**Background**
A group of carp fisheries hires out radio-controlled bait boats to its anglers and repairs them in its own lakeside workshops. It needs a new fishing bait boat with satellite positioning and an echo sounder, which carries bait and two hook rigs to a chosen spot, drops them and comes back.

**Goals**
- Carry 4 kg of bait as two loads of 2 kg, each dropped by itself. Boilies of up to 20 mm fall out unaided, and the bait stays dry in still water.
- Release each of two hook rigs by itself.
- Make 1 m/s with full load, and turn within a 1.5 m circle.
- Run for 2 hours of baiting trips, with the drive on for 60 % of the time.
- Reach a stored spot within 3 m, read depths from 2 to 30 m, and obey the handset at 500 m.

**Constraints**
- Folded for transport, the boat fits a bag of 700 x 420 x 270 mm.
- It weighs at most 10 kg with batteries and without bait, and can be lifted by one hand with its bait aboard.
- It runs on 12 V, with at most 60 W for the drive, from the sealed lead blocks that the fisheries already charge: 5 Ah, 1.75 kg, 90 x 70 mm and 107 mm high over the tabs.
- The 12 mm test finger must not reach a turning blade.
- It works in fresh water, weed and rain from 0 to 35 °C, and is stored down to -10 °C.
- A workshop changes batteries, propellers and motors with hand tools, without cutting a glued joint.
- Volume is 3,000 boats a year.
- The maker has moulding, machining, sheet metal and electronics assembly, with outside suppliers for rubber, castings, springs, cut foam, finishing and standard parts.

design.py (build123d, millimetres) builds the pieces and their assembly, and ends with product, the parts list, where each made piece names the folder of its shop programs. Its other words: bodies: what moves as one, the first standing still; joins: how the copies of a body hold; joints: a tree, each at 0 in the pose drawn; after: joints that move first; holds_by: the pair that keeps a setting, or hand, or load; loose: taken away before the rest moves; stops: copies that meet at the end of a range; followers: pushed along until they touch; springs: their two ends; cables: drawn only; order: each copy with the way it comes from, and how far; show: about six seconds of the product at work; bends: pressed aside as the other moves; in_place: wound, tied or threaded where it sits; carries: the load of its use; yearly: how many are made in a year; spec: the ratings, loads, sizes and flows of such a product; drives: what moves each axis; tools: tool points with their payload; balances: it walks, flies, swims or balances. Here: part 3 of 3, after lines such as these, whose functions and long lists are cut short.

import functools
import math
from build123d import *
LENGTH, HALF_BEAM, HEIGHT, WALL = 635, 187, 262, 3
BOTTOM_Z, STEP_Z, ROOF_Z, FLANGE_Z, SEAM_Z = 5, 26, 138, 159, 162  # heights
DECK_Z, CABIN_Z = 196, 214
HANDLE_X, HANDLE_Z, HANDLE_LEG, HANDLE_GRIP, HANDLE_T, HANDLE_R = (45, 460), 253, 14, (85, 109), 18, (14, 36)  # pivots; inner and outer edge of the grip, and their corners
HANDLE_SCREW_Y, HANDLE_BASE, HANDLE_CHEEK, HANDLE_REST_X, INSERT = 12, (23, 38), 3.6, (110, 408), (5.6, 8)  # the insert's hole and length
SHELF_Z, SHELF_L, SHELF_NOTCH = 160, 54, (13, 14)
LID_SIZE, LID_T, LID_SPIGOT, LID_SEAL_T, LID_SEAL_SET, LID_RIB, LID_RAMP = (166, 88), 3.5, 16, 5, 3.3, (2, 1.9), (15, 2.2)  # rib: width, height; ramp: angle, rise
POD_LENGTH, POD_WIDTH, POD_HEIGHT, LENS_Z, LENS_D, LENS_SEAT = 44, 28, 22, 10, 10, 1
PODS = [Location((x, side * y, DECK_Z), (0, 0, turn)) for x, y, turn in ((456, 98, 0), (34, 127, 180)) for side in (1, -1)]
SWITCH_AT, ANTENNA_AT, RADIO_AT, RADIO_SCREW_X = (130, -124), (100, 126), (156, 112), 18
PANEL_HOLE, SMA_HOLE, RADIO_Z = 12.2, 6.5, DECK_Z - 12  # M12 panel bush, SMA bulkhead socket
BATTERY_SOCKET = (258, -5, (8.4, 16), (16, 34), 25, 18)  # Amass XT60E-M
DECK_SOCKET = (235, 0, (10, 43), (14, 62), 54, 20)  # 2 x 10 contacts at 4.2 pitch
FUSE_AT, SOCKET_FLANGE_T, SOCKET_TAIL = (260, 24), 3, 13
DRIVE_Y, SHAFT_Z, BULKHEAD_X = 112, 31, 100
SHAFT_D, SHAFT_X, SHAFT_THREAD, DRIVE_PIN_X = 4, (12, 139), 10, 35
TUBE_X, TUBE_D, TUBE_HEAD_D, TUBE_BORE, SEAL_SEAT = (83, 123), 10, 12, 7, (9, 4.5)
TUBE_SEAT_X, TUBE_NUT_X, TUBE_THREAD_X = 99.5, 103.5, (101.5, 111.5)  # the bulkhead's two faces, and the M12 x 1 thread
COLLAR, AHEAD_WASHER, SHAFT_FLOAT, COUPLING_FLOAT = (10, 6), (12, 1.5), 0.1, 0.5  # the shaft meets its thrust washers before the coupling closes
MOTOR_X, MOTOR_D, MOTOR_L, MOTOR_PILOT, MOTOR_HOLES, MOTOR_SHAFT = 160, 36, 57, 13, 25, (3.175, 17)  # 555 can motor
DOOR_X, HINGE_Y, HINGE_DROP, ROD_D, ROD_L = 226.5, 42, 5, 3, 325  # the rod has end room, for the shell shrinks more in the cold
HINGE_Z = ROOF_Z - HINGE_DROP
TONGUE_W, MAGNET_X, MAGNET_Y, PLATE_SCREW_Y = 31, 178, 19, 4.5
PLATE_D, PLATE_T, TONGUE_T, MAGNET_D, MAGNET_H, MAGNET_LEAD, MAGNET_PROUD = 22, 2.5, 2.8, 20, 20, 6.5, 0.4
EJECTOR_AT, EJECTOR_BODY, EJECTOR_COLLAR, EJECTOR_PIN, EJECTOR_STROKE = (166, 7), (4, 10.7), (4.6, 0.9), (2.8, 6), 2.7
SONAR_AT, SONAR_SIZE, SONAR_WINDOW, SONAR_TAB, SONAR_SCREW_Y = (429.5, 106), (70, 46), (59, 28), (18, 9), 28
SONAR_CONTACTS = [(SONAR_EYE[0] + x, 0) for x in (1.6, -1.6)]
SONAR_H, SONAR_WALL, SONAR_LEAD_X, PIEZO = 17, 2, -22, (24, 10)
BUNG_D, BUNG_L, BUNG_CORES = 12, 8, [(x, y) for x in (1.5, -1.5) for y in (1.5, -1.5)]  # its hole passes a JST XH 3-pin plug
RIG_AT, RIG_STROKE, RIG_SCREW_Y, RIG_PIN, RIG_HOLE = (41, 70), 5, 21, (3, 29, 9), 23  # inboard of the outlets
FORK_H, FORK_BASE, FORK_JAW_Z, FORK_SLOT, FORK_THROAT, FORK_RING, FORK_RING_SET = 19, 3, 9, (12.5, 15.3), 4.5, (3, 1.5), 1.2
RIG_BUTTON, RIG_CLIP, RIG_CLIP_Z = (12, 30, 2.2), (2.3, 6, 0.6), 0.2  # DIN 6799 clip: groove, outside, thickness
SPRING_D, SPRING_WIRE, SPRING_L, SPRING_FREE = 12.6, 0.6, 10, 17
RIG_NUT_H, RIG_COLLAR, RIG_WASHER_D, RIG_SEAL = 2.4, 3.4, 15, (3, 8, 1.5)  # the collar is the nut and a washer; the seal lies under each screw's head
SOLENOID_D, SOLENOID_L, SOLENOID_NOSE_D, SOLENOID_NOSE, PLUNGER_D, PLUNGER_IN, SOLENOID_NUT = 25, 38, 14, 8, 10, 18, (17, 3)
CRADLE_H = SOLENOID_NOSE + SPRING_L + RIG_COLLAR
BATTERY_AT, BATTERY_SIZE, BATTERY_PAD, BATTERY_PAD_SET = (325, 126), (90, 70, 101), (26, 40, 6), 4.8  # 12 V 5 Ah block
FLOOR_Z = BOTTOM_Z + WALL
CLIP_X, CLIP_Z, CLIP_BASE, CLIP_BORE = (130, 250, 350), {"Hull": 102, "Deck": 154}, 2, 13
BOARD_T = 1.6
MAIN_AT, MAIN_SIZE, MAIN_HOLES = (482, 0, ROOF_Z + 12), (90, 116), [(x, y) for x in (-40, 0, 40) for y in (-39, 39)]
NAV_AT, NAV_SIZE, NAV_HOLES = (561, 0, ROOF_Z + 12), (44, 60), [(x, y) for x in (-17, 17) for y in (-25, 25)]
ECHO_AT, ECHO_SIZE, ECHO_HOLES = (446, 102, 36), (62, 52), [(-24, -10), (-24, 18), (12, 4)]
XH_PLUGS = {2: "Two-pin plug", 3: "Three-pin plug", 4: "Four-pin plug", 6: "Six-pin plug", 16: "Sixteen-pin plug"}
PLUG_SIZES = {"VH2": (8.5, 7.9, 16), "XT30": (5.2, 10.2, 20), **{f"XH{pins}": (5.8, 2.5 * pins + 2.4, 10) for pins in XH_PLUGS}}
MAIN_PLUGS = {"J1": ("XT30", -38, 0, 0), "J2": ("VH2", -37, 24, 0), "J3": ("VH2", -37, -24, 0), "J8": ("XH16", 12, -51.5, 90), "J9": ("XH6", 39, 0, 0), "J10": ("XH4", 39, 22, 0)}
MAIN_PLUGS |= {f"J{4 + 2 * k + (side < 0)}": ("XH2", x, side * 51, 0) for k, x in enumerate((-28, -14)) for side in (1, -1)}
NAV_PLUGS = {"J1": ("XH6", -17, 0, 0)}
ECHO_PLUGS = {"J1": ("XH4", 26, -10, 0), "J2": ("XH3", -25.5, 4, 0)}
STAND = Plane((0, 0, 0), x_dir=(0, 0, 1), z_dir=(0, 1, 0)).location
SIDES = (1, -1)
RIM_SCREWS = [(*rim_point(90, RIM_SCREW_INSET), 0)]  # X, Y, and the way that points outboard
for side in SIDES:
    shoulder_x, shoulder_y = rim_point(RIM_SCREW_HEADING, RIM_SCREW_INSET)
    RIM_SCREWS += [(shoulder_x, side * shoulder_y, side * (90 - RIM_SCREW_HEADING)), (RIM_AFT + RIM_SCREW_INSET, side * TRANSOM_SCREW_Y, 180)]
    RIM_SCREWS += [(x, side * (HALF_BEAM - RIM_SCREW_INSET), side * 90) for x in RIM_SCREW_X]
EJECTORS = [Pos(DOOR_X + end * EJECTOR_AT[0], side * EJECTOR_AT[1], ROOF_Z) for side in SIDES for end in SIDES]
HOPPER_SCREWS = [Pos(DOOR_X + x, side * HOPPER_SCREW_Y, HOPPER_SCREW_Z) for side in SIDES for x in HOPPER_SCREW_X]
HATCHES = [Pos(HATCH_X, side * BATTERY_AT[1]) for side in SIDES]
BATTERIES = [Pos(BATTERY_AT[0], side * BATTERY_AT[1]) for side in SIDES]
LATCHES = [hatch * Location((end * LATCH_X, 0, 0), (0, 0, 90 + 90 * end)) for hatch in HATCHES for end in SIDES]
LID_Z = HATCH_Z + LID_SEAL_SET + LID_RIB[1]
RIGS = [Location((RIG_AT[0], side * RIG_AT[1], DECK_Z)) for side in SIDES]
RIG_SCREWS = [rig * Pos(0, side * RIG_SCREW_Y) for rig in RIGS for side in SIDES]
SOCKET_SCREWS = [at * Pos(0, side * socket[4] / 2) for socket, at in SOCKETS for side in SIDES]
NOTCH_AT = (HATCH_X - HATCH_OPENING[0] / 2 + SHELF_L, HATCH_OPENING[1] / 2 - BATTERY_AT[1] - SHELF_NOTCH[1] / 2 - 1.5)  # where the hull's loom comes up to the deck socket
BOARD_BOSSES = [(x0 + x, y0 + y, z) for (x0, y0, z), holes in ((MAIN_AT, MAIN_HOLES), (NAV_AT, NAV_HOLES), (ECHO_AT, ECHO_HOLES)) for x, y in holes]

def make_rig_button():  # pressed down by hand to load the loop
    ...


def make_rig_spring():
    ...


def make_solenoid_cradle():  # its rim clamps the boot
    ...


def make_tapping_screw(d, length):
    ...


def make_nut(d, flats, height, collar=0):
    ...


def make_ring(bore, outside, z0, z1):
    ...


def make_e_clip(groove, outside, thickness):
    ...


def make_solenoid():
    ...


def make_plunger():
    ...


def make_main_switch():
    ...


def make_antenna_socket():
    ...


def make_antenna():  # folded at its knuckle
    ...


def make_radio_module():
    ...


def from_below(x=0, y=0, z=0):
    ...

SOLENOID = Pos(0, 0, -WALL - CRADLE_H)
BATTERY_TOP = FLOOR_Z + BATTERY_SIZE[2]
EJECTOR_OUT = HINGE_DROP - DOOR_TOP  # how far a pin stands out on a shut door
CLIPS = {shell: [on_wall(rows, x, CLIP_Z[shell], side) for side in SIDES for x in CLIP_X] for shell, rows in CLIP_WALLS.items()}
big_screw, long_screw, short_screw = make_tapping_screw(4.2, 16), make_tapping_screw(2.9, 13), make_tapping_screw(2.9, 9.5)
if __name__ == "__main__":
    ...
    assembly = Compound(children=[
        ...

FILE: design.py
        *[STAND * at * Pos(0, 0, RIG_CLIP_Z) * make_e_clip(*RIG_CLIP) for at in RIGS],  # Rig clip
        *[STAND * at * make_rig_button() for at in RIGS],  # Rig button
        *[STAND * at * Pos(0, 0, -WALL - RIG_NUT_H) * make_nut(3, 5.5, RIG_NUT_H) for at in RIGS],  # Rig nut
        *[STAND * at * Pos(0, 0, -WALL - RIG_COLLAR) * make_ring(3.2, RIG_WASHER_D, 0, RIG_COLLAR - RIG_NUT_H) for at in RIGS],  # Rig washer
        *[STAND * at * SOLENOID * Pos(0, 0, SOLENOID_NOSE) * make_rig_spring() for at in RIGS],  # Rig spring
        *[STAND * at * Pos(0, 0, -WALL) * make_solenoid_cradle() for at in RIGS],  # Solenoid cradle
        *[STAND * at * SOLENOID * make_solenoid() for at in RIGS],  # Rig solenoid
        *[STAND * at * SOLENOID * make_plunger() for at in RIGS],  # Solenoid plunger
        *[STAND * at * SOLENOID * Pos(0, 0, WALL) * make_nut(SOLENOID_NOSE_D, *SOLENOID_NUT) for at in RIGS],  # Solenoid nut
        *[STAND * at * Pos(0, 0, FORK_BASE) * make_ring(*RIG_SEAL[:2], 0, RIG_SEAL[2]) for at in RIG_SCREWS],  # Rig seal
        *[STAND * at * Pos(0, 0, FORK_BASE + RIG_SEAL[2]) * make_tapping_screw(2.9, 16) for at in RIG_SCREWS],  # Rig screw
        STAND * Pos(*SWITCH_AT, DECK_Z - WALL) * make_main_switch(),  # Main switch-1
        STAND * Pos(*SWITCH_AT, DECK_Z) * make_nut(12, 15, 3),  # Switch nut-1
        STAND * Pos(*ANTENNA_AT, DECK_Z - WALL) * make_antenna_socket(),  # Antenna socket-1
        STAND * Pos(*ANTENNA_AT, DECK_Z) * make_nut(6.35, 8, 2.5),  # Socket nut-1
        STAND * Pos(*ANTENNA_AT, DECK_Z + 2.5) * make_antenna(),  # Antenna-1
        STAND * Pos(*RADIO_AT, RADIO_Z) * make_radio_module(),  # Radio module-1
        *[STAND * from_below(RADIO_AT[0] + end * RADIO_SCREW_X, RADIO_AT[1], RADIO_Z - BOARD_T) * short_screw for end in SIDES],  # Radio screw
    ])


CORES = ("red", "black", "yellow", "green", "blue", "white")


def stood(x, y, z):
    """A point or direction of the boat's frame, as the boat stands."""
    return [round(y, 3), round(z, 3), round(x, 3)]


def made(folder, material, finish, **more):
    return {"folder": folder, "material": material, "finish": finish, **more}


def bought(name, finish, material, grams, **more):
    return {"bought": name, "finish": finish, "material": material, "grams": grams, **more}


def stainless(name, finish="stainless steel"):
    return {"bought": name, "finish": finish, "material": "stainless steel 304"}


def thread(male, d, pitch, start, end):
    return {"male": male, "d": d, "pitch": pitch, "from": list(start), "to": list(end)}


def copies(name, count, first=1):
    return [f"{name}-{k}" for k in range(first, first + count)]


def put(names, way, travel, **more):
    return {"put": [names] if isinstance(names, str) else names, "from": stood(*way), "travel": travel, **more}


def ways(points):
    """The way of a route at each of its points; it leaves and arrives along its first and last stretch."""
    runs = [(Vector(b) - Vector(a)).normalized() for a, b in zip(points, points[1:])]
    return [runs[0], *[(a + b).normalized() for a, b in zip(runs, runs[1:])], runs[-1]]


def carried(points, across):
    """A direction across a route, carried along it without twist."""
    for way in ways(points):
        across = (across - way * way.dot(across)).normalized()
        yield across


def lead(d, colour, points):
    """A wire through points of the boat's frame."""
    return {"d": d, "finish": f"{colour} plastic", "through": [["hull", stood(*point), stood(*way)] for point, way in zip(points, ways(points))]}


def loom(d, points, apart, colours=CORES[:2]):
    """Cores side by side: along Y at their ends, and evenly twisted between."""
    abeam, along = Vector(0, 1, 0), ways(points)
    flat = list(carried(points, abeam))
    twist, last = math.degrees(math.atan2(flat[-1].cross(abeam).dot(along[-1]), flat[-1].dot(abeam))), len(points) - 3
    across = [v.rotate(Axis((0, 0, 0), way), twist * min(max(k - 1, 0), last) / last) for k, (v, way) in enumerate(zip(flat, along))]
    return [lead(d, colour, [Vector(point) + v * ((len(colours) - 1) / 2 - k) * apart for point, v in zip(points, across)]) for k, colour in enumerate(colours)]


def socket(board, plugs, reference, rise=0):
    kind, x, y, _ = plugs[reference]
    return board[0] + x, board[1] + y, board[2] + BOARD_T + PLUG_SIZES[kind][2] + rise


def main_socket(reference, rise):
    return [socket(MAIN_AT, MAIN_PLUGS, reference), socket(MAIN_AT, MAIN_PLUGS, reference, rise)]


def lane(shell, out, up, fore=CLIP_X[-1], aft=CLIP_X[0]):
    """A straight run aft through the port clips of a shell, off their middle: out from their wall, and up along it."""
    middle = (CLIPS[shell][0] * Pos(0, -up, CLIP_BASE + CLIP_BORE / 2 + out)).position
    return [(x, middle.Y, middle.Z) for x in (fore + 18, fore + 6, aft - 6, aft - 18)]


def sided(side, *points):
    return [(x, side * y, z) for x, y, z in points]


def drive_loom(side):
    """Motor and magnets of one side; the long leads run aft in the hull's clips."""
    plug = lambda k, *points: main_socket(f"J{k + (side < 0)}", 2) + sided(side, *points)
    magnet_y, magnet_z = MAGNET_Y + MAGNET_LEAD, ROOF_Z - MAGNET_PROUD + MAGNET_H
    fore, aft, tab_x = DOOR_X + MAGNET_X, DOOR_X - MAGNET_X, MOTOR_X + MOTOR_L + 4
    motor = plug(2, (438, 29, 178), (428, 41, 172), (420, 60, 148), (412, 68, 118), (392, 66, 100), *lane("Hull", 0, -4.6, aft=CLIP_X[1]))
    tabs = sided(side, (tab_x - 3, 72, 92), (tab_x - 3, DRIVE_Y - 12, 76), (tab_x, DRIVE_Y, 54), (tab_x, DRIVE_Y, SHAFT_Z + 11.3))
    return [
        *[lead(2.4, colour, [*[(x, y + way * 2, z) for x, y, z in motor], *[(x + way * side * slant, y + way * apart, z) for (x, y, z), slant, apart in zip(tabs, (2, 2, 0, 0), (2, 4, 7, 7))]]) for way, colour in zip(SIDES, CORES)],
        *loom(1.2, plug(4, (448, 51, 169), (436, 50, 164), (424, 36, 161), (fore + 11, magnet_y + 1, magnet_z + 5), (fore + 4, magnet_y, magnet_z + 5.5), (fore, magnet_y, magnet_z + 1), (fore, magnet_y, magnet_z)), 1.6),
        *loom(1.2, plug(6, (463, 56, 170), (452, 66, 163), (434, 63, 130), (408, 58.5, 108), (384, 59.7, 102), *lane("Hull", -4, 0), (88, 60, 112), (68, 57, 134), (51, 52, 150), (aft - 4, 41, 162), (aft - 1, magnet_y + 5, magnet_z + 6),
                        (aft, magnet_y, magnet_z + 1), (aft, magnet_y, magnet_z)), 1.6),
    ]


def deck_lead():
    """From the main board to the deck plug, which is mated through the starboard hatch once the deck is on."""
    (x, y), top, supply = NOTCH_AT, SHELF_Z + DECK_SOCKET[5], socket(MAIN_AT, MAIN_PLUGS, "J1")
    plug_x, plug_y = DECK_SOCKET[0], -BATTERY_AT[1]
    clip = lambda out, up: sided(-1, *lane("Hull", out, up, aft=CLIP_X[-1]))
    wires = [lead(6, "grey", [*main_socket("J8", 4), (483, -63, 183), (464, -80, 172), (428, -84, 126), (396, -72, 107), *clip(3, 2.5), (298, -71, 108), (x - 5, y + 12, 124), (x - 7, y - 2.5, 150), (x - 7, y - 2.5, top),
                              (x - 24, y - 14, top + 20), (plug_x, plug_y + 4, top + 3), (plug_x, plug_y + 4, top)])]
    for way, colour in zip(SIDES, CORES):
        board = [(supply[0], -2.5 * way, supply[2] + rise) for rise in (0, 2)]
        wires.append(lead(2.8, colour, [*board, (437, -6 - 2.5 * way, 183), (426 + way, -18 - 2 * way, 176), (417 + 2 * way, -40, 165), (409 + 2 * way, -58 - way, 148), (398 + 2 * way, -61 - 1.5 * way, 121), *clip(-3.1 + 1.5 * way, 4.6),
                                        (298, -63 - 1.5 * way, 112), (x - 6 + 2 * way, y + 19, 129), (x - 6 + 2 * way, y + 3.5, 150), (x - 6 + 2 * way, y + 3.5, top - 4), (x - 24, y - 3 + way, top + 14 + 2 * way),
                                        (plug_x - 2 * way, plug_y + 17, top + 3), (plug_x - 2 * way, plug_y + 17, top)]))
    return wires


def tail(x, y, drop=SOCKET_TAIL):
    """A tail under a shelf, and a point below it."""
    return [(x, y, SHELF_Z - drop - below) for below in (0, 4)]


def round_the_stern(out, up):
    """A lane of the bundle that runs aft through the deck's last starboard clip, up and across behind the hopper, and forward through the port clip."""
    middle = [*lane("Deck", 0, 0, fore=CLIP_X[0]), (86, 70, 143), (68, 66, 146), (60, 55, 159), (57, 37, 174), (57, 12, 177)]
    down = Vector(lane("Deck", 1, 0)[0]) - Vector(lane("Deck", 0, 0)[0])
    port = [tuple(Vector(point) + across * out + across.cross(way) * up) for point, way, across in zip(middle, ways(middle), carried(middle, down))]
    return sided(-1, *port) + port[::-1]


def deck_loom():
    """From the deck plug's socket to rig solenoids, lamps and radio."""
    start = lambda row, y: tail(DECK_SOCKET[0] + 2 * row, y - BATTERY_AT[1])
    lamp_z, solenoid_z, radio_z = DECK_Z + LENS_Z, DECK_Z - WALL - CRADLE_H - SOLENOID_L, RADIO_Z - 5
    head, stern = (pod.position for pod in PODS[::2])
    solenoid = lambda side: sided(side, (RIG_AT[0] + 16, RIG_AT[1], solenoid_z - 6), (RIG_AT[0] + 6, RIG_AT[1], solenoid_z - 9), (*RIG_AT, solenoid_z - 2), (*RIG_AT, solenoid_z))
    stern_lamp = lambda side: sided(side, (70, stern.Y - 6, 176), (60, stern.Y, 198), (stern.X + 14, stern.Y, lamp_z), (stern.X + 9.8, stern.Y, lamp_z))
    headlamp = lambda side: sided(side, (head.X - 21, head.Y - 2, 188), (head.X - 21, head.Y, 199), (head.X - 14, head.Y, lamp_z), (head.X - 9.8, head.Y, lamp_z))
    forward = lambda out, up: sided(-1, *lane("Deck", out, up, aft=CLIP_X[-1]))[::-1]
    return [
        *loom(1.2, [*start(-1, 12), (224, -108, 133), (184, -76, 133), *round_the_stern(4.2, -0.4)[:4], (84, -70, 135), *solenoid(-1)], 1.6),
        *loom(1.2, [*start(-1, 17), (224, -103, 134), (186, -70, 135), *round_the_stern(4.2, -4.2)[:-6], (61, 64, 145), *solenoid(1)], 1.6),
        *loom(1.2, [*start(-1, 7), (224, -113, 132), (182, -82, 134), *round_the_stern(4.2, 3.6)[:-6], (60, 73, 149), (65, 95, 156), *stern_lamp(1)], 1.6),
        *loom(1.2, [*start(-1, -15), (218, -142, 135), (160, -146, 144), (96, -138, 158), *stern_lamp(-1)], 1.6),
        *loom(1.2, [*start(-1, 0), (222, -121, 136), (206, -104, 143), (180, -74, 146), *round_the_stern(-2.5, -3), (168, 72, 145), (178, 90, 150), (RADIO_AT[0] + 12, RADIO_AT[1] - 4, 162), (RADIO_AT[0] + 6, RADIO_AT[1], radio_z - 4), (RADIO_AT[0] + 6, RADIO_AT[1], radio_z)], 1.4, CORES[:4]),
        *loom(1.2, [*start(1, 12), (246, -106, 134), (264, -80, 135), (300, -73, 141), *forward(3, 3), (400, -80, 150), (424, -90, 170), *headlamp(-1)], 1.6),
        *loom(1.2, [*start(1, 17), (245, -101, 138), (268, -76, 141), (300, -67, 146), *forward(-3, -3), (400, -70, 153), (432, -68, 175), (449, -52, 187), (451, 0, 187), (450, 56, 186), (440, 84, 182), *headlamp(1)], 1.6),
        lead(1.8, "black", [(RADIO_AT[0] - 7, RADIO_AT[1], radio_z), (RADIO_AT[0] - 7, RADIO_AT[1], radio_z - 3), (132, 113, 164), (*ANTENNA_AT, DECK_Z - 17), (*ANTENNA_AT, DECK_Z - WALL - 9)]),
    ]


def switch_tab(end, y=0):
    return [(SWITCH_AT[0] + 9 * end, SWITCH_AT[1] + y, DECK_Z - WALL - 26 - drop) for drop in (6, 0)]


def battery_loom(side):
    """A battery's two leads to its keyed plug; under the shelf plus runs by the fuse to the switch, and minus to the deck plug."""
    (x, y), plug_x, plug_y, top = BATTERY_AT, BATTERY_SOCKET[0], BATTERY_AT[1] + BATTERY_SOCKET[1], SHELF_Z + BATTERY_SOCKET[5]
    tab_z, fuse_y = BATTERY_TOP + 6, y + FUSE_AT[1]
    wires = [lead(2.8, colour, sided(side, (x - 36, y + way * 22, tab_z), (x - 36, y + way * 22, tab_z + 6), (x - 39, plug_y + way * 9, 160), (plug_x + 25, plug_y + way * 5, top + 2), (plug_x + 12, plug_y + way * 4, top + 14),
                                     (plug_x, plug_y + way * 4, top + 3), (plug_x, plug_y + way * 4, top))) for way, colour in zip(SIDES, CORES)]
    wires.append(lead(2.8, "red", sided(side, *tail(plug_x, plug_y + 4), (plug_x, plug_y + 5, 126), (plug_x + 1, plug_y + 15, 116), *tail(FUSE_AT[0], fuse_y - 3.5, 30)[::-1])))
    plus = sided(side, *tail(FUSE_AT[0], fuse_y + 3.5, 30), (FUSE_AT[0] - 14, fuse_y + 2, 115))
    minus, common = sided(side, *tail(plug_x, plug_y - 4)), lambda dy: tail(DECK_SOCKET[0] + 2, dy - y)[::-1]
    if side < 0:
        plus += [(200, -140, 124), (152, -128, 146), *switch_tab(1, -1.5)]
        minus += [(plug_x - 10, -plug_y + 1, 133), *common(4)]
    else:
        plus += [(210, 120, 122), (176, 82, 137), *round_the_stern(0.3, 4.2)[:4:-1], (86, -80, 145), (112, -98, 146), (134, -114, 149), *switch_tab(1, 1.5)]
        minus += [(plug_x - 14, plug_y - 12, 133), (200, 80, 140), (172, 74, 151), *round_the_stern(-3.8, 3.6)[::-1], (176, -84, 150), (204, -118, 134), (224, -130, 128), *common(-4)]
    return [*wires, lead(2.8, "red", plus), lead(2.8, "black", minus)]


def middle_loom():
    nav, echo, probe = socket(NAV_AT, NAV_PLUGS, "J1"), socket(ECHO_AT, ECHO_PLUGS, "J1"), socket(ECHO_AT, ECHO_PLUGS, "J2")
    above = lambda point, rise: (point[0], point[1], point[2] + rise)
    (x, y), hole_x = SONAR_AT, SONAR_AT[0] + SONAR_LEAD_X
    riser = lambda dx, dy: [*[(hole_x + dx, y + dy, z) for z in (SONAR_H - 3, SONAR_H - 1.5, SONAR_H + BUNG_L, 50)], (hole_x + 7, y + dy, 58 - dx), *[(probe[0] - dx / 2, y + dy, probe[2] + rise) for rise in (4, 0)]]
    return [
        lead(2.8, "red", [*switch_tab(-1)[::-1], (134, -130, 142), (190, -134, 118), (228, -138, 122), *tail(DECK_SOCKET[0] + 2, -12 - BATTERY_AT[1])[::-1]]),
        *loom(1.2, [*main_socket("J9", 3), ((main_socket("J9", 0)[0][0] + nav[0]) / 2, 0, nav[2] + 14), above(nav, 3), nav], 2.5, CORES),
        *loom(1.2, [*main_socket("J10", 3), (519, 36, 178), (507, 74, 168), (484, 90, 120), (echo[0] + 2, echo[1], 74), above(echo, 6), echo], 1.4, CORES[:4]),
        *[lead(1, colour, [(x - PIEZO[0] / 2, y + dy, 9), (x - PIEZO[0] / 2 - 3, y + dy, 9), *riser(dx, dy)]) for (dx, dy), colour in zip(BUNG_CORES, CORES[:2])],
        *[lead(1, "blue", [(x + contact, y, 10), (x + contact, y, 11), (x + 14, y + dy * 7, 13), (x, y + dy * 10, 11), (x - 17, y + dy * 6, 8), (hole_x + dx, y + dy * 1.8, 10), *riser(dx, dy)]) for (contact, _), (dx, dy) in zip(SONAR_CONTACTS, BUNG_CORES[2:])],
    ]


FORWARD, AFT, ABOVE, BELOW = (1, 0, 0), (-1, 0, 0), (0, 0, 1), (0, 0, -1)
NAMES = {1: "port", 2: "starboard"}
PROPELLERS = {1: "Left propeller-1", 2: "Right propeller-1"}
TURNING = ("Propeller shaft", "Drive pin", "Propeller nut", "Thrust collar", "Collar screw", "Ahead washer", "Thrust washer", "Shaft hub", "Coupling cross", "Motor hub", "Motor rotor")
LAMPS = [*zip(copies("Headlamp lens", 2), copies("White LED", 2)), *zip(copies("Stern lamp lens", 2), copies("Red LED", 2))]
BOARD_PLUGS = {"Main board-1": ["Supply plug-1", *copies("Motor plug", 2), *copies("Two-pin plug", 4), "Four-pin plug-1", "Six-pin plug-1", "Sixteen-pin plug-1"], "Navigation board-1": ["Six-pin plug-2"],
               "Sonar board-1": ["Three-pin plug-1", "Four-pin plug-2"]}
MOTOR = "brushed DC motor 555, 12 V 30 W, 4500 rpm, rated 0.055 N m at 2.5 A, with suppression capacitors"
SOLENOID_UNIT = "tubular pull solenoid 25 x 38, 10 mm cone plunger, 12 V 18 W at 25% duty, 6 N over 5 mm, M14x1 nose"
EJECTOR_UNIT = "smooth stainless spring plunger with collar and pin, 4 x 10.7, stroke 2.7, 3 to 8 N"


def two(name, k):
    return copies(name, 2, 2 * k - 1)


def drive_steps(k):
    return [
        {"group": f"tube {k}", "steps": [{"put": [f"Stern tube-{k}"]}, put(f"Shaft bush-{2 * k - 1}", AFT, 20), put(f"Shaft bush-{2 * k}", FORWARD, 20), put(f"Lip seal-{k}", AFT, 15), put(f"Tube ring-{k}", FORWARD, 35)]},
        put(f"Tube nut-{k}", ABOVE, 160),
        put(f"@tube {k}", AFT, 130),
        {"group": f"shaft {k}", "steps": [{"put": [f"Propeller shaft-{k}"]}, put(f"Thrust collar-{k}", FORWARD, 70), put(f"Collar screw-{k}", ABOVE, 15), put(f"Ahead washer-{k}", FORWARD, 70)]},
        put(f"@shaft {k}", AFT, 150),
        *[{"put": [f"{piece}-{k}"], "path": [stood(20, 0, 0), stood(0, 0, 150)]} for piece in ("Thrust washer", "Shaft hub")],
        put(f"Set screw-{2 * k - 1}", ABOVE, 150),
        {"put": [f"Coupling cross-{k}"], "path": [stood(10, 0, 0), stood(0, 0, 150)]},
        {"group": f"motor {k}", "steps": [{"put": [f"Motor bracket-{k}"]}, put([f"Motor-{k}", f"Motor rotor-{k}"], FORWARD, 30), put(two("Motor screw", k), AFT, 55),
                                         {"put": [f"Motor hub-{k}"], "path": [stood(-10, 0, 0), stood(0, 0, 40)]}, put(f"Set screw-{2 * k}", (0, 1, 0), 30), put(f"Heat sink-{k}", FORWARD, 60)]},
        put(f"@motor {k}", ABOVE, 160),
        put(copies("Bracket screw", 4, 4 * k - 3), ABOVE, 160),
        put(f"Drive pin-{k}", BELOW, 45),
        put(PROPELLERS[k], AFT, 45),
        put(f"Propeller nut-{k}", AFT, 30),
    ]


def door_steps(k):
    return [
        {"group": f"door {k}", "steps": [{"put": [f"Door-{k}"]}, put(copies("Plate screw", 4, 4 * k - 3), BELOW, 15), *[put(copies(piece, 4, 4 * k - 3), ABOVE, 15) for piece in ("Plate sleeve", "Plate ring")],
                                        put(two("Door plate", k), ABOVE, 15), put(f"Hinge rod-{k}", AFT, 370)]},
        put(f"@door {k}", BELOW, 150),
        put(two("Hinge fitting", k), BELOW, 150),
        put(two("Fitting screw", k), BELOW, 160),
    ]


def clip_steps(k):
    """The clips of the hull (1) or the deck (2)."""
    count = len(CLIP_X)
    return [{"put": copies("Cable clip", count, 1 + count * (2 * k - 2 + (side < 0))), "path": [stood(0, 5 * side, 0), stood(0, 0, 80)] if k == 1 else [stood(0, 0, -40)]} for side in SIDES]


def rig_steps(k):
    return [
        {"group": f"pin {k}", "steps": [{"put": [f"Rig pin-{k}"]}, put(f"Rig clip-{k}", AFT, 10), put(f"Rig boot-{k}", BELOW, 20), put(f"Rig nut-{k}", BELOW, 15), put(f"Rig washer-{k}", BELOW, 15)]},
        {"group": f"release {k}", "steps": [{"put": [f"Rig solenoid-{k}", f"Solenoid plunger-{k}"]}, put(f"Solenoid cradle-{k}", ABOVE, 45), put(f"Solenoid nut-{k}", ABOVE, 30),
                                           put(f"Rig spring-{k}", ABOVE, 30), put(f"@pin {k}", ABOVE, 20)]},
        put(f"@release {k}", BELOW, 90),
        put(f"Rig button-{k}", ABOVE, 50),
        put(two("Fork ring", k), ABOVE, 50),
        put(f"Rig fork-{k}", ABOVE, 50),
        put(two("Rig seal", k), ABOVE, 50),
        put(two("Rig screw", k), ABOVE, 60),
    ]


product = {
    "name": "Catamaran bait boat with GPS and sonar",
    "yearly": 3000,
    "pieces": {
        "Hull": made("hull", "ABS", "#2b2b2d plastic"),
        "Deck": made("deck", "ABS", "#2b2b2d plastic"),
        "Bumper": made("bumper", "rubber EPDM", "#383838 rubber"),
        "Shell gasket": made("shell_gasket", "foam", "black foam"),
        "Hopper gasket": made("hopper_gasket", "foam", "black foam"),
        "Grille": made("grille", "ABS", "#38383a plastic"),
        "Outlet guard": made("outlet_guard", "ABS", "#38383a plastic"),
        "Stern tube": made("stern_tube", "brass C360", "nickel", threads=[thread(True, TUBE_HEAD_D, 1, *[(0, 0, x - TUBE_X[0]) for x in TUBE_THREAD_X])]),
        "Propeller shaft": made("propeller_shaft", "stainless steel 316", "stainless steel", threads=[thread(True, 4, 0.7, (0, 0, 0), (0, 0, SHAFT_THREAD))]),
        "Left propeller": made("left_propeller", "PA6-GF30", "black plastic"),
        "Right propeller": made("right_propeller", "PA6-GF30", "black plastic"),
        **{name: made("coupling_hub", "brass C360", "brass") for name in ("Shaft hub", "Motor hub")},
        "Coupling cross": made("coupling_cross", "acetal (POM)", "black plastic"),
        "Motor bracket": made("motor_bracket", "PA6-GF30", "black plastic"),
        "Door": made("door", "PA6-GF30", "#48484a plastic"),
        "Door plate": made("door_plate", "stainless steel 430", "stainless steel"),
        "Hinge rod": made("hinge_rod", "stainless steel 304", "stainless steel"),
        "Hinge fitting": made("hinge_fitting", "PA6-GF30", "#48484a plastic"),
        "Transducer housing": made("transducer_housing", "ABS", "#e08a2e plastic"),
        "Transducer face": made("transducer_face", "ABS", "#6c6c6a plastic"),
        "Transducer tab": made("transducer_tab", "ABS", "#38383a plastic"),
        "Main board": made("main_board", "FR4", "green plastic"),
        "Navigation board": made("navigation_board", "FR4", "green plastic"),
        "Sonar board": made("sonar_board", "FR4", "green plastic"),
        "Battery pad": made("battery_pad", "foam", "dark grey foam"),
        "Lid seal": made("lid_seal", "foam", "black foam"),
        "Battery lid": made("battery_lid", "ABS", "#2b2b2d plastic"),
        "Lid latch": made("lid_latch", "PA6-GF30", "#48484a plastic"),
        "Handle": made("handle", "PA6-GF30", "#38383a plastic"),
        "Handle bracket": made("handle_bracket", "PA6-GF30", "#38383a plastic"),
        "Headlamp lens": made("lamp_lens", "PC", "clear"),
        "Stern lamp lens": made("lamp_lens", "PC", "#c0281e plastic"),
        "Rig fork": made("rig_fork", "acetal (POM)", "#48484a plastic"),
        "Rig button": made("rig_button", "acetal (POM)", "#48484a plastic"),
        "Rig boot": made("rig_boot", "silicone", "black rubber"),
        "Rig pin": made("rig_pin", "stainless steel 303", "stainless steel", threads=[thread(True, 3, 0.5, (0, 0, 0), (0, 0, RIG_PIN[2]))]),
        "Rig spring": made("rig_spring", "stainless steel 304", "stainless steel"),
        "Solenoid cradle": made("solenoid_cradle", "PA6-GF30", "black plastic"),
        "Rim screw": stainless("TAPPING 2.9x13"),
        "Rig screw": stainless("TAPPING 2.9x16"),
        **{name: bought("flat washer 3.2 x 8 x 0.8", "stainless steel", "stainless steel 304", 0.27) for name in ("Rim washer", "Hopper washer")},
        "Rig seal": bought("bonded sealing washer 3 x 8 x 1.5, stainless and EPDM", "stainless steel", "stainless steel 304", 0.3),
        "Tube nut": stainless("ISO4035 M12x1"),
        "Tube ring": {"bought": "ORING 12x1.5"},
        "Plate sleeve": bought("spacer sleeve 2.1 x 3 x 4", "stainless steel", "stainless steel 304", 0.1),
        "Door ejector": bought(EJECTOR_UNIT, "stainless steel", "stainless steel 303", 0.5),
        "Ejector pin": bought(EJECTOR_UNIT, "stainless steel", "stainless steel 303", 0.2),
        **{name: stainless("TAPPING 4.2x16") for name in ("Grille screw", "Fitting screw")},
        **{name: stainless("TAPPING 2.9x9.5") for name in ("Bracket screw", "Board screw", "Radio screw", "Latch screw", "Hopper screw")},
        "Motor screw": stainless("ISO7045 M3x6"),
        "Magnet screw": stainless("ISO7045 M3x8"),
        "Tab screw": stainless("TAPPING 2.2x8", "blackened steel"),
        "Socket screw": stainless("TAPPING 2.2x8"),
        "Plate screw": stainless("ISO7045 M2x6"),
        "Handle screw": stainless("ISO7045 M4x12"),
        "Handle washer": bought("bonded sealing washer 4.3 x 11 x 1.5, stainless and EPDM", "stainless steel", "stainless steel 304", 0.6),
        "Handle insert": bought("brass heat-set threaded bush M4 x 8, 6.3 over its knurl, for a 5.6 hole", "brass", "brass C360", 1, threads=[thread(False, 4, 0.7, (0, 0, 0), (0, 0, INSERT[1]))]),
        "Handle pin": bought("headed clevis pin 4 x 24, grooved for a 3.2 clip", "stainless steel", "stainless steel 303", 2.8),
        "Handle clip": stainless("DIN6799 3.2"),
        "Thrust collar": bought("shaft collar 4 x 10 x 6, tapped M3", "stainless steel", "stainless steel 316", 3, threads=[thread(False, 3, 0.5, (SHAFT_D / 2, 0, COLLAR[1] / 2), (COLLAR[0] / 2, 0, COLLAR[1] / 2))]),
        "Collar screw": stainless("ISO4026 M3x3"),
        "Ahead washer": bought("PTFE thrust washer 4.1 x 12 x 1.5", "white plastic", "PTFE", 0.3),
        "Heat sink": bought("clip-on finned heat sink for 36 mm motors, 40 long", "aluminium", "aluminium 6063-T6", 26),
        "Plate ring": {"bought": "ORING 3x1.5"},
        "Rig clip": stainless("DIN6799 2.3"),
        "Transducer bung": bought("four-way cable grommet for a 12 mm hole, EPDM", "black rubber", "rubber EPDM", 1.5),
        "Set screw": stainless("ISO4026 M3x4"),
        "Propeller nut": stainless("ISO10511 M4"),
        "Drive pin": stainless("ISO2338 1.5x8"),
        "Water contact": stainless("ISO2338 2x10"),
        "Thrust washer": {"bought": "NYLON M4"},
        "Latch ring": {"bought": "ORING 6x1.5"},
        "Fork ring": {"bought": "ORING 3x1.5"},
        "Latch washer": bought("body washer 3.2 x 12 x 1", "stainless steel", "stainless steel 304", 0.8),
        "Rig washer": bought("body washer 3.2 x 15 x 1", "stainless steel", "stainless steel 304", 1.3),
        "Solenoid nut": bought("panel nut M14 x 1, 17 across flats", "nickel", "brass C360", 2.5, threads=[thread(False, SOLENOID_NOSE_D, 1, (0, 0, 0), (0, 0, SOLENOID_NUT[1]))]),
        "Rig nut": stainless("ISO4032 M3"),
        "White LED": {"bought": "LED 5", "finish": "clear"},
        "Red LED": {"bought": "LED 5", "finish": "red plastic"},
        "Shaft bush": bought("sintered bronze flanged bush 4 x 7 x 8", "bronze", "sintered bronze", 1.6),
        "Lip seal": bought("radial shaft seal 4 x 9 x 3 NBR", "black rubber", "rubber NBR", 0.3),
        "Motor": bought(MOTOR, "zinc steel", "steel", 150, threads=[thread(False, 3, 0.5, (0, side * MOTOR_HOLES / 2, 0), (0, side * MOTOR_HOLES / 2, -6)) for side in SIDES]),
        "Motor rotor": bought(MOTOR, "steel", "steel", 80),
        "Door magnet": bought("potted permanent holding magnet with release coil 20 x 20, 12 V 6 W, 60 N", "nickel", "steel", 42, threads=[thread(False, 3, 0.5, (0, 0, MAGNET_H), (0, 0, MAGNET_H - 6.5))]),
        "Rig solenoid": bought(SOLENOID_UNIT, "zinc steel", "steel", 105, threads=[thread(True, SOLENOID_NOSE_D, 1, (0, 0, 0), (0, 0, SOLENOID_NOSE))]),
        "Solenoid plunger": bought(SOLENOID_UNIT, "nickel", "steel", 23, threads=[thread(False, 3, 0.5, (0, 0, CRADLE_H - RIG_COLLAR), (0, 0, CRADLE_H - RIG_PIN[2] - 1))]),
        "Piezo disc": bought("piezo ceramic disc 24 x 10, 200 kHz", "silver", "ceramic", 35),
        "Potting": bought("polyurethane potting resin", "black plastic", "resin", 22),
        "Battery": bought("sealed lead battery 12 V 5 Ah, 90 x 70 x 107, with lifting loop", "dark grey plastic", "ABS", 1750),
        "Battery plug": bought("XT60E-M flanged socket with its keyed plug, 30 A", "yellow plastic", "PA6", 9),
        "Deck plug": bought("20-way flanged socket with its keyed, latching plug, 4.2 mm pitch, 9 A a contact", "white plastic", "PA6", 20),
        "Supply plug": bought("XT30 board connector with its plug, 15 A", "yellow plastic", "PA6", 2.5),
        "Motor plug": bought("JST VH 2-pin header with its plug, 10 A", "white plastic", "PA6", 1.5),
        **{name: bought(f"JST XH {pins}-pin header with its plug, 3 A", "white plastic", "PA6", 0.3 * pins) for pins, name in XH_PLUGS.items()},
        "Main switch": bought("sealed toggle switch IP67, 12 V 20 A, M12 bush with O-ring", "black plastic", "PA6", 20, threads=[thread(True, 12, 0.75, (0, 0, 0), (0, 0, 10))]),
        **{name: bought("panel nut M12 x 0.75", "nickel", "brass C360", 2, threads=[thread(False, 12, 0.75, (0, 0, 0), (0, 0, 3))]) for name in ("Switch nut", "Holder nut")},
        "Fuse holder": bought("panel fuse holder with screw cap and 5 x 20 fuse, 6.3 A slow", "black plastic", "PA6", 7, threads=[thread(True, 12, 0.75, (0, 0, -10), (0, 0, 0))]),
        "Cable clip": bought("self-adhesive cable clip 20 x 20, for 13 mm", "white plastic", "PA6", 1.5),
        "Antenna socket": bought("SMA bulkhead socket IP67, with O-ring", "gold", "brass C360", 4, threads=[thread(True, 6.35, 0.706, (0, 0, 0), (0, 0, 11))]),
        "Socket nut": bought("SMA nut 1/4-36", "gold", "brass C360", 0.6, threads=[thread(False, 6.35, 0.706, (0, 0, 0), (0, 0, 2.5))]),
        "Antenna": bought("2.4 GHz folding antenna, SMA", "black plastic", "ABS", 7, threads=[thread(False, 6.35, 0.706, (0, 0, 0), (0, 0, 6))]),
        "Radio module": bought("2.4 GHz two-way radio module, 3.3 V 0.4 W", "blue plastic", "FR4", 7),
    },
    "bodies": {
        "hull": ["Hull-1"],
        **{f"{name} propeller": [PROPELLERS[k], *[f"{piece}-{k}" for piece in TURNING], *two("Set screw", k)] for k, name in NAMES.items()},
        **{f"{name} door": [f"Door-{k}", *two("Door plate", k), *[copy for piece in ("Plate ring", "Plate sleeve", "Plate screw") for copy in copies(piece, 4, 4 * k - 3)]] for k, name in NAMES.items()},
        **{f"ejector {k}": [f"Ejector pin-{k}"] for k in range(1, 5)},
        **{f"{name} rig pin": [f"{piece}-{k}" for piece in ("Rig pin", "Rig clip", "Rig button", "Rig nut", "Rig washer", "Solenoid plunger")] for k, name in NAMES.items()},
        **{f"{name} lid": [f"Battery lid-{k}", f"Battery pad-{k}"] for k, name in NAMES.items()},
        **{f"{name} battery": [f"Battery-{k}"] for k, name in NAMES.items()},
        **{f"latch {k}": [f"Lid latch-{k}"] for k in range(1, 5)},
        "handle": ["Handle-1"],
    },
    # Machine screws, set screws and rig nuts are set with thread locker, the stern tubes are greased and the boards lacquered; none of it is drawn
    "joins": [
        ["Bumper-1", "Deck-1", "glue"], ["Shell gasket-1", "Hull-1", "glue"], ["Hopper gasket-1", "Hull-1", "glue"],
        ["Transducer face-1", "Transducer housing-1", "glue"], ["Piezo disc-1", "Transducer face-1", "glue"], ["Potting-1", "Transducer face-1", "glue"],
        *[[contact, "Potting-1", "glue"] for contact in copies("Water contact", 2)],
        # These are bedded in sealant, which also fills their screw and lead holes
        *[[part, "Hull-1", "glue"] for part in copies("Door magnet", 4)],
        *[[part, "Hull-1", "press"] for part in ("Transducer bung-1", *copies("Door ejector", 4))],
        *[[part, f"Stern tube-{k}", "press"] for k in NAMES for part in (*two("Shaft bush", k), f"Lip seal-{k}")],
        *[[insert, f"Handle bracket-{k}", "press"] for k in NAMES for insert in two("Handle insert", k)],  # melted in, and drawn without their knurl
        *[join for k in NAMES for join in ([f"Rig button-{k}", f"Rig pin-{k}", "press"], [f"Heat sink-{k}", f"Motor-{k}", "clamp"])],
        *[join for lens, led in LAMPS for join in ([lens, "Deck-1", "glue"], [led, lens, "glue"])],
        *[join for k in NAMES for join in ([f"Outlet guard-{k}", f"Grille-{k}", "glue"], [f"Lid seal-{k}", "Deck-1", "glue"], [f"Battery pad-{k}", f"Battery lid-{k}", "glue"])],
        *[[clip, f"{shell}-1", "glue"] for k, (shell, places) in enumerate(CLIPS.items()) for clip in copies("Cable clip", len(places), 1 + k * len(places))],
        # Only sockets and holders are fixed; the plug or fuse that is drawn in one with each pulls out
        *[[plug, board, "solder"] for board, plugs in BOARD_PLUGS.items() for plug in plugs],
    ],
    "joints": [
        *[{"name": f"{name} propeller", "type": "hinge", "on": "hull", "moves": f"{name} propeller", "at": stood(TUBE_SEAT_X, side * DRIVE_Y, SHAFT_Z), "axis": stood(-side, 0, 0)} for side, name in zip(SIDES, NAMES.values())],
        *[{"name": f"{name} door", "type": "hinge", "on": "hull", "moves": f"{name} door", "at": stood(DOOR_X, side * HINGE_Y, HINGE_Z), "axis": stood(side, 0, 0), "range": [0, 90],
           "holds_by": [f"Door magnet-{2 * k - 1}", f"Door plate-{2 * k - (side > 0)}"]} for side, (k, name) in zip(SIDES, NAMES.items())],
        *[{"name": f"ejector {k}", "type": "slide", "on": "hull", "moves": f"ejector {k}", "at": stood(*at.position), "axis": stood(*BELOW), "range": [-EJECTOR_OUT, EJECTOR_STROKE - EJECTOR_OUT]} for k, at in enumerate(EJECTORS, 1)],
        *[{"name": f"{name} rig release", "type": "slide", "on": "hull", "moves": f"{name} rig pin", "at": stood(*rig.position), "axis": stood(*BELOW), "range": [0, RIG_STROKE]} for rig, name in zip(RIGS, NAMES.values())],
        *[{"name": f"latch {k}", "type": "hinge", "on": "hull", "moves": f"latch {k}", "at": stood(at.position.X, at.position.Y, LID_Z + LID_T), "axis": stood(*ABOVE), "holds_by": [f"Latch ring-{k}", f"Lid latch-{k}"]} for k, at in enumerate(LATCHES, 1)],
        {"name": "handle", "type": "hinge", "on": "hull", "moves": "handle", "at": stood(HANDLE_X[0], 0, HANDLE_Z), "axis": stood(*FORWARD), "range": [0, 180], "holds_by": "hand"},
        *[{"name": f"{name} lid", "type": "slide", "on": "hull", "moves": f"{name} lid", "at": stood(at.position.X, at.position.Y, LID_Z), "axis": stood(*ABOVE), "range": [0, 322], "loose": True,
           "after": {"handle": 90, f"latch {2 * k - 1}": 90, f"latch {2 * k}": 90}, "holds_by": [f"Lid latch-{2 * k}", f"Battery lid-{k}"]} for at, (k, name) in zip(HATCHES, NAMES.items())],
        *[{"name": f"{name} battery", "type": "slide", "on": "hull", "moves": f"{name} battery", "at": stood(at.position.X, at.position.Y, FLOOR_Z), "axis": stood(*ABOVE), "range": [0, 312], "loose": True,
           "after": {"handle": 90, f"latch {2 * k - 1}": 90, f"latch {2 * k}": 90, f"{name} lid": 322}} for at, (k, name) in zip(BATTERIES, NAMES.items())],
    ],

    "stops": [{"joint": "handle", "at": at, "between": ["Handle-1", "Deck-1"]} for at in (0, 180)] + [stop for k, name in NAMES.items() for stop in (
        {"joint": f"{name} door", "at": 0, "between": [f"Door plate-{2 * k - (k == 1)}", f"Door magnet-{2 * k - 1}"]},
        {"joint": f"{name} door", "at": 90, "between": [f"Door-{k}", "Hull-1"]},
        {"joint": f"{name} rig release", "at": 0, "between": [f"Rig button-{k}", f"Rig fork-{k}"]},
        {"joint": f"{name} rig release", "at": RIG_STROKE, "between": [f"Solenoid plunger-{k}", f"Rig solenoid-{k}"]})],
    "followers": [{"joint": f"ejector {k}", "between": [f"Ejector pin-{k}", f"Door-{(k + 1) // 2}"], "toward": 1} for k in range(1, 5)],
    "bends": [[f"Rig boot-{k}", f"Rig {piece}-{k}"] for k in NAMES for piece in ("pin", "clip", "button")],
    "springs": [{"copy": f"Rig spring-{k}", "from": ["hull", stood(rig.position.X, rig.position.Y, DECK_Z - WALL - RIG_COLLAR - SPRING_L)], "to": [f"{name} rig pin", stood(rig.position.X, rig.position.Y, DECK_Z - WALL - RIG_COLLAR)]} for rig, (k, name) in zip(RIGS, NAMES.items())],
    "drives": [
        *[{"joint": f"{name} propeller", "by": [f"Motor-{k}", f"Motor rotor-{k}"], "rated": 0.055, "peak": 0.19, "speed": 27000} for k, name in NAMES.items()],
        *[{"joint": f"{name} rig release", "by": [f"Rig solenoid-{k}", f"Solenoid plunger-{k}"], "rated": 6, "peak": 6, "speed": 100} for k, name in NAMES.items()],
    ],
    "tools": [{"on": f"Door-{k}", "at": stood(DOOR_X, side * MAGNET_Y, ROOF_Z), "payload_kg": 2} for side, k in zip(SIDES, NAMES)],
    "balances": True,  # it swims
    "carries": [{"on": [f"Door-{k}"], "newtons": 20, "way": stood(*BELOW)} for k in NAMES],
    # 12 V rail: two 12 V 5 Ah batteries in parallel, 5 A at full thrust and 15 A for a moment, each by its XT60 plug and 6.3 A slow fuse, then by the main switch and two contacts a pole of the deck plug to J1; 1.5 mm2 leads.
    # The switch cuts all drives. Every thin lead lies behind a resettable fuse on the main board (F1 and F2 magnets, F3 and F4 solenoids, F5 sonar), or behind its lamp's resistor.
    # 3.3 V rail: converter U2 on the main board, 0.5 A and short-circuit proof, for processor, radio (J8) and navigation board (J9). The sonar board takes 12 V, 0.1 A from J10.
    # Motors: transistor bridges Q7 to Q14, with gate drivers U3 and U4, by J2 (port) and J3 (starboard), 2.5 A running, 7.5 A stalled; 1 mm2 leads. By a shunt under each bridge the processor cuts a stalled motor, and throttles a hot one. Below 15 degrees C it holds the empty boat to 3 A on its way back.
    # Door magnets: Q1 by J4 and J6 (port), Q2 by J5 and J7 (starboard), pulses of 0.5 A each.
    # J8 feeds the deck by one 16-core cable and the deck plug: rig solenoids by Q3 and Q4, 1.5 A each for 1 s; stern lamps by Q5 and headlamps by Q6, about 17 mA each; the radio.
    # Piezo disc and water contacts: J2 of the sonar board. Antenna: coaxial lead from the radio module.
    "cables": [*drive_loom(1), *drive_loom(-1), *deck_lead(), *deck_loom(), *battery_loom(1), *battery_loom(-1), *middle_loom()],
    "order": [
        {"put": ["Hull-1"]},
        *drive_steps(1), *drive_steps(2),
        {"group": "transducer", "steps": [{"put": ["Transducer housing-1"]}, put("Transducer face-1", ABOVE, 25), put("Piezo disc-1", ABOVE, 25), put(copies("Water contact", 2), ABOVE, 25), {"put": ["Potting-1"], "in_place": "poured"}]},
        put("Transducer bung-1", BELOW, 30), put("@transducer", BELOW, 30), put(copies("Transducer tab", 2), BELOW, 20), put(copies("Tab screw", 2), BELOW, 20),
        put(copies("Door magnet", 4), BELOW, 160), put(copies("Magnet screw", 4), ABOVE, 20), *[put([f"Door ejector-{k}", f"Ejector pin-{k}"], BELOW, 160) for k in range(1, 5)],
        *door_steps(1), *door_steps(2),
        *[step for board, plugs in BOARD_PLUGS.items() for step in ({"group": board[:-2], "steps": [{"put": [board]}, put(plugs, ABOVE, 20)]}, put(f"@{board[:-2]}", ABOVE, 140))],
        put(copies("Board screw", len(BOARD_BOSSES)), ABOVE, 150),
        put(["Shell gasket-1", "Hopper gasket-1"], ABOVE, 40), *clip_steps(1),
        {"group": "deck", "steps": [
            {"put": ["Deck-1"]},
            *[step for k, (lens, led) in enumerate(LAMPS) for way in [1 if k < 2 else -1] for step in (
                {"group": f"lamp {k + 1}", "steps": [{"put": [lens]}, put(led, (-way, 0, 0), 15)]}, {"put": [f"@lamp {k + 1}"], "path": [stood(16 * way, 0, 0), stood(0, 0, 40)]})],
            *rig_steps(1), *rig_steps(2),
            put("Main switch-1", BELOW, 90), put("Switch nut-1", ABOVE, 40),
            put("Antenna socket-1", BELOW, 80), put("Socket nut-1", ABOVE, 40), put("Radio module-1", BELOW, 60), put(copies("Radio screw", 2), BELOW, 70),
            *[{"group": f"bracket {k}", "steps": [{"put": [f"Handle bracket-{k}"]}, put(two("Handle insert", k), BELOW, 15)]} for k in NAMES],
            *[put(f"@bracket {k}", ABOVE, 50) for k in NAMES], put(copies("Handle washer", 4), BELOW, 100), put(copies("Handle screw", 4), BELOW, 110),
            put(copies("Lid seal", 2), ABOVE, 50), put([*copies("Battery plug", 2), "Deck plug-1", *copies("Fuse holder", 2)], ABOVE, 90), put(copies("Socket screw", len(SOCKET_SCREWS)), ABOVE, 70),
            put(copies("Holder nut", 2), BELOW, 40), *clip_steps(2)]},
        put("@deck", ABOVE, 60), *[put(copies(piece, len(RIM_SCREWS)), BELOW, 180) for piece in ("Rim washer", "Rim screw")], *[put(copies(piece, len(HOPPER_SCREWS)), ABOVE, 132) for piece in ("Hopper washer", "Hopper screw")],
        *[step for k in NAMES for step in ({"group": f"grille {k}", "steps": [{"put": [f"Grille-{k}"]}, put(f"Outlet guard-{k}", AFT, 15)]}, put(f"@grille {k}", AFT, 130))],
        put(copies("Grille screw", 8), BELOW, 45),
        put("Bumper-1", ABOVE, 110),
        put(copies("Battery", 2), ABOVE, 240),
        *[step for k in NAMES for step in ({"group": f"lid {k}", "steps": [{"put": [f"Battery lid-{k}"]}, put(f"Battery pad-{k}", BELOW, 20)]}, put(f"@lid {k}", ABOVE, 140))],
        put(copies("Lid latch", 4), ABOVE, 25), put(copies("Latch ring", 4), ABOVE, 25), put(copies("Latch washer", 4), ABOVE, 25), put(copies("Latch screw", 4), ABOVE, 35),
        put("Antenna-1", ABOVE, 30),
        put("Handle-1", ABOVE, 30), put("Handle pin-1", AFT, 40), put("Handle pin-2", FORWARD, 40), put(copies("Handle clip", 2), ABOVE, 20),
    ],
    "show": [
        {"light": True, "move": {"port propeller": 1440, "starboard propeller": 1440}, "seconds": 1.5, "steady": True},
        {"move": {"port propeller": 2160, "starboard propeller": 720}, "seconds": 0.8, "steady": True},
        {"move": {"port door": 90, "port rig release": RIG_STROKE}, "seconds": 0.7},
        {"move": {"starboard door": 90, "starboard rig release": RIG_STROKE}, "seconds": 0.7},
        {"move": {"port propeller": 3600, "starboard propeller": 2160, "port rig release": 0, "starboard rig release": 0}, "seconds": 1.5, "steady": True},
        {"move": {"port door": 0, "starboard door": 0}, "seconds": 1},  # pushed shut by hand
    ],
    "spec": {
        "size": [2 * HALF_BEAM, HEIGHT, LENGTH],
        "grams": 9000,
        "volts": 12, "watts": 60,
        "run_hours": 2,
        # Lifting boat and bait: the raised handle is pulled in its own plane, and each bracket straight up
        "loads": [{"on": "Handle-1", "newtons": 130, "way": stood(0, 1, 0), "at": stood(sum(HANDLE_X) / 2, HANDLE_GRIP[0], HANDLE_Z)},
                  *[{"on": f"Handle bracket-{k}", "newtons": 65, "way": stood(*ABOVE), "at": stood(x, 0, HANDLE_Z)} for k, x in enumerate(HANDLE_X, 1)]],
    },
}
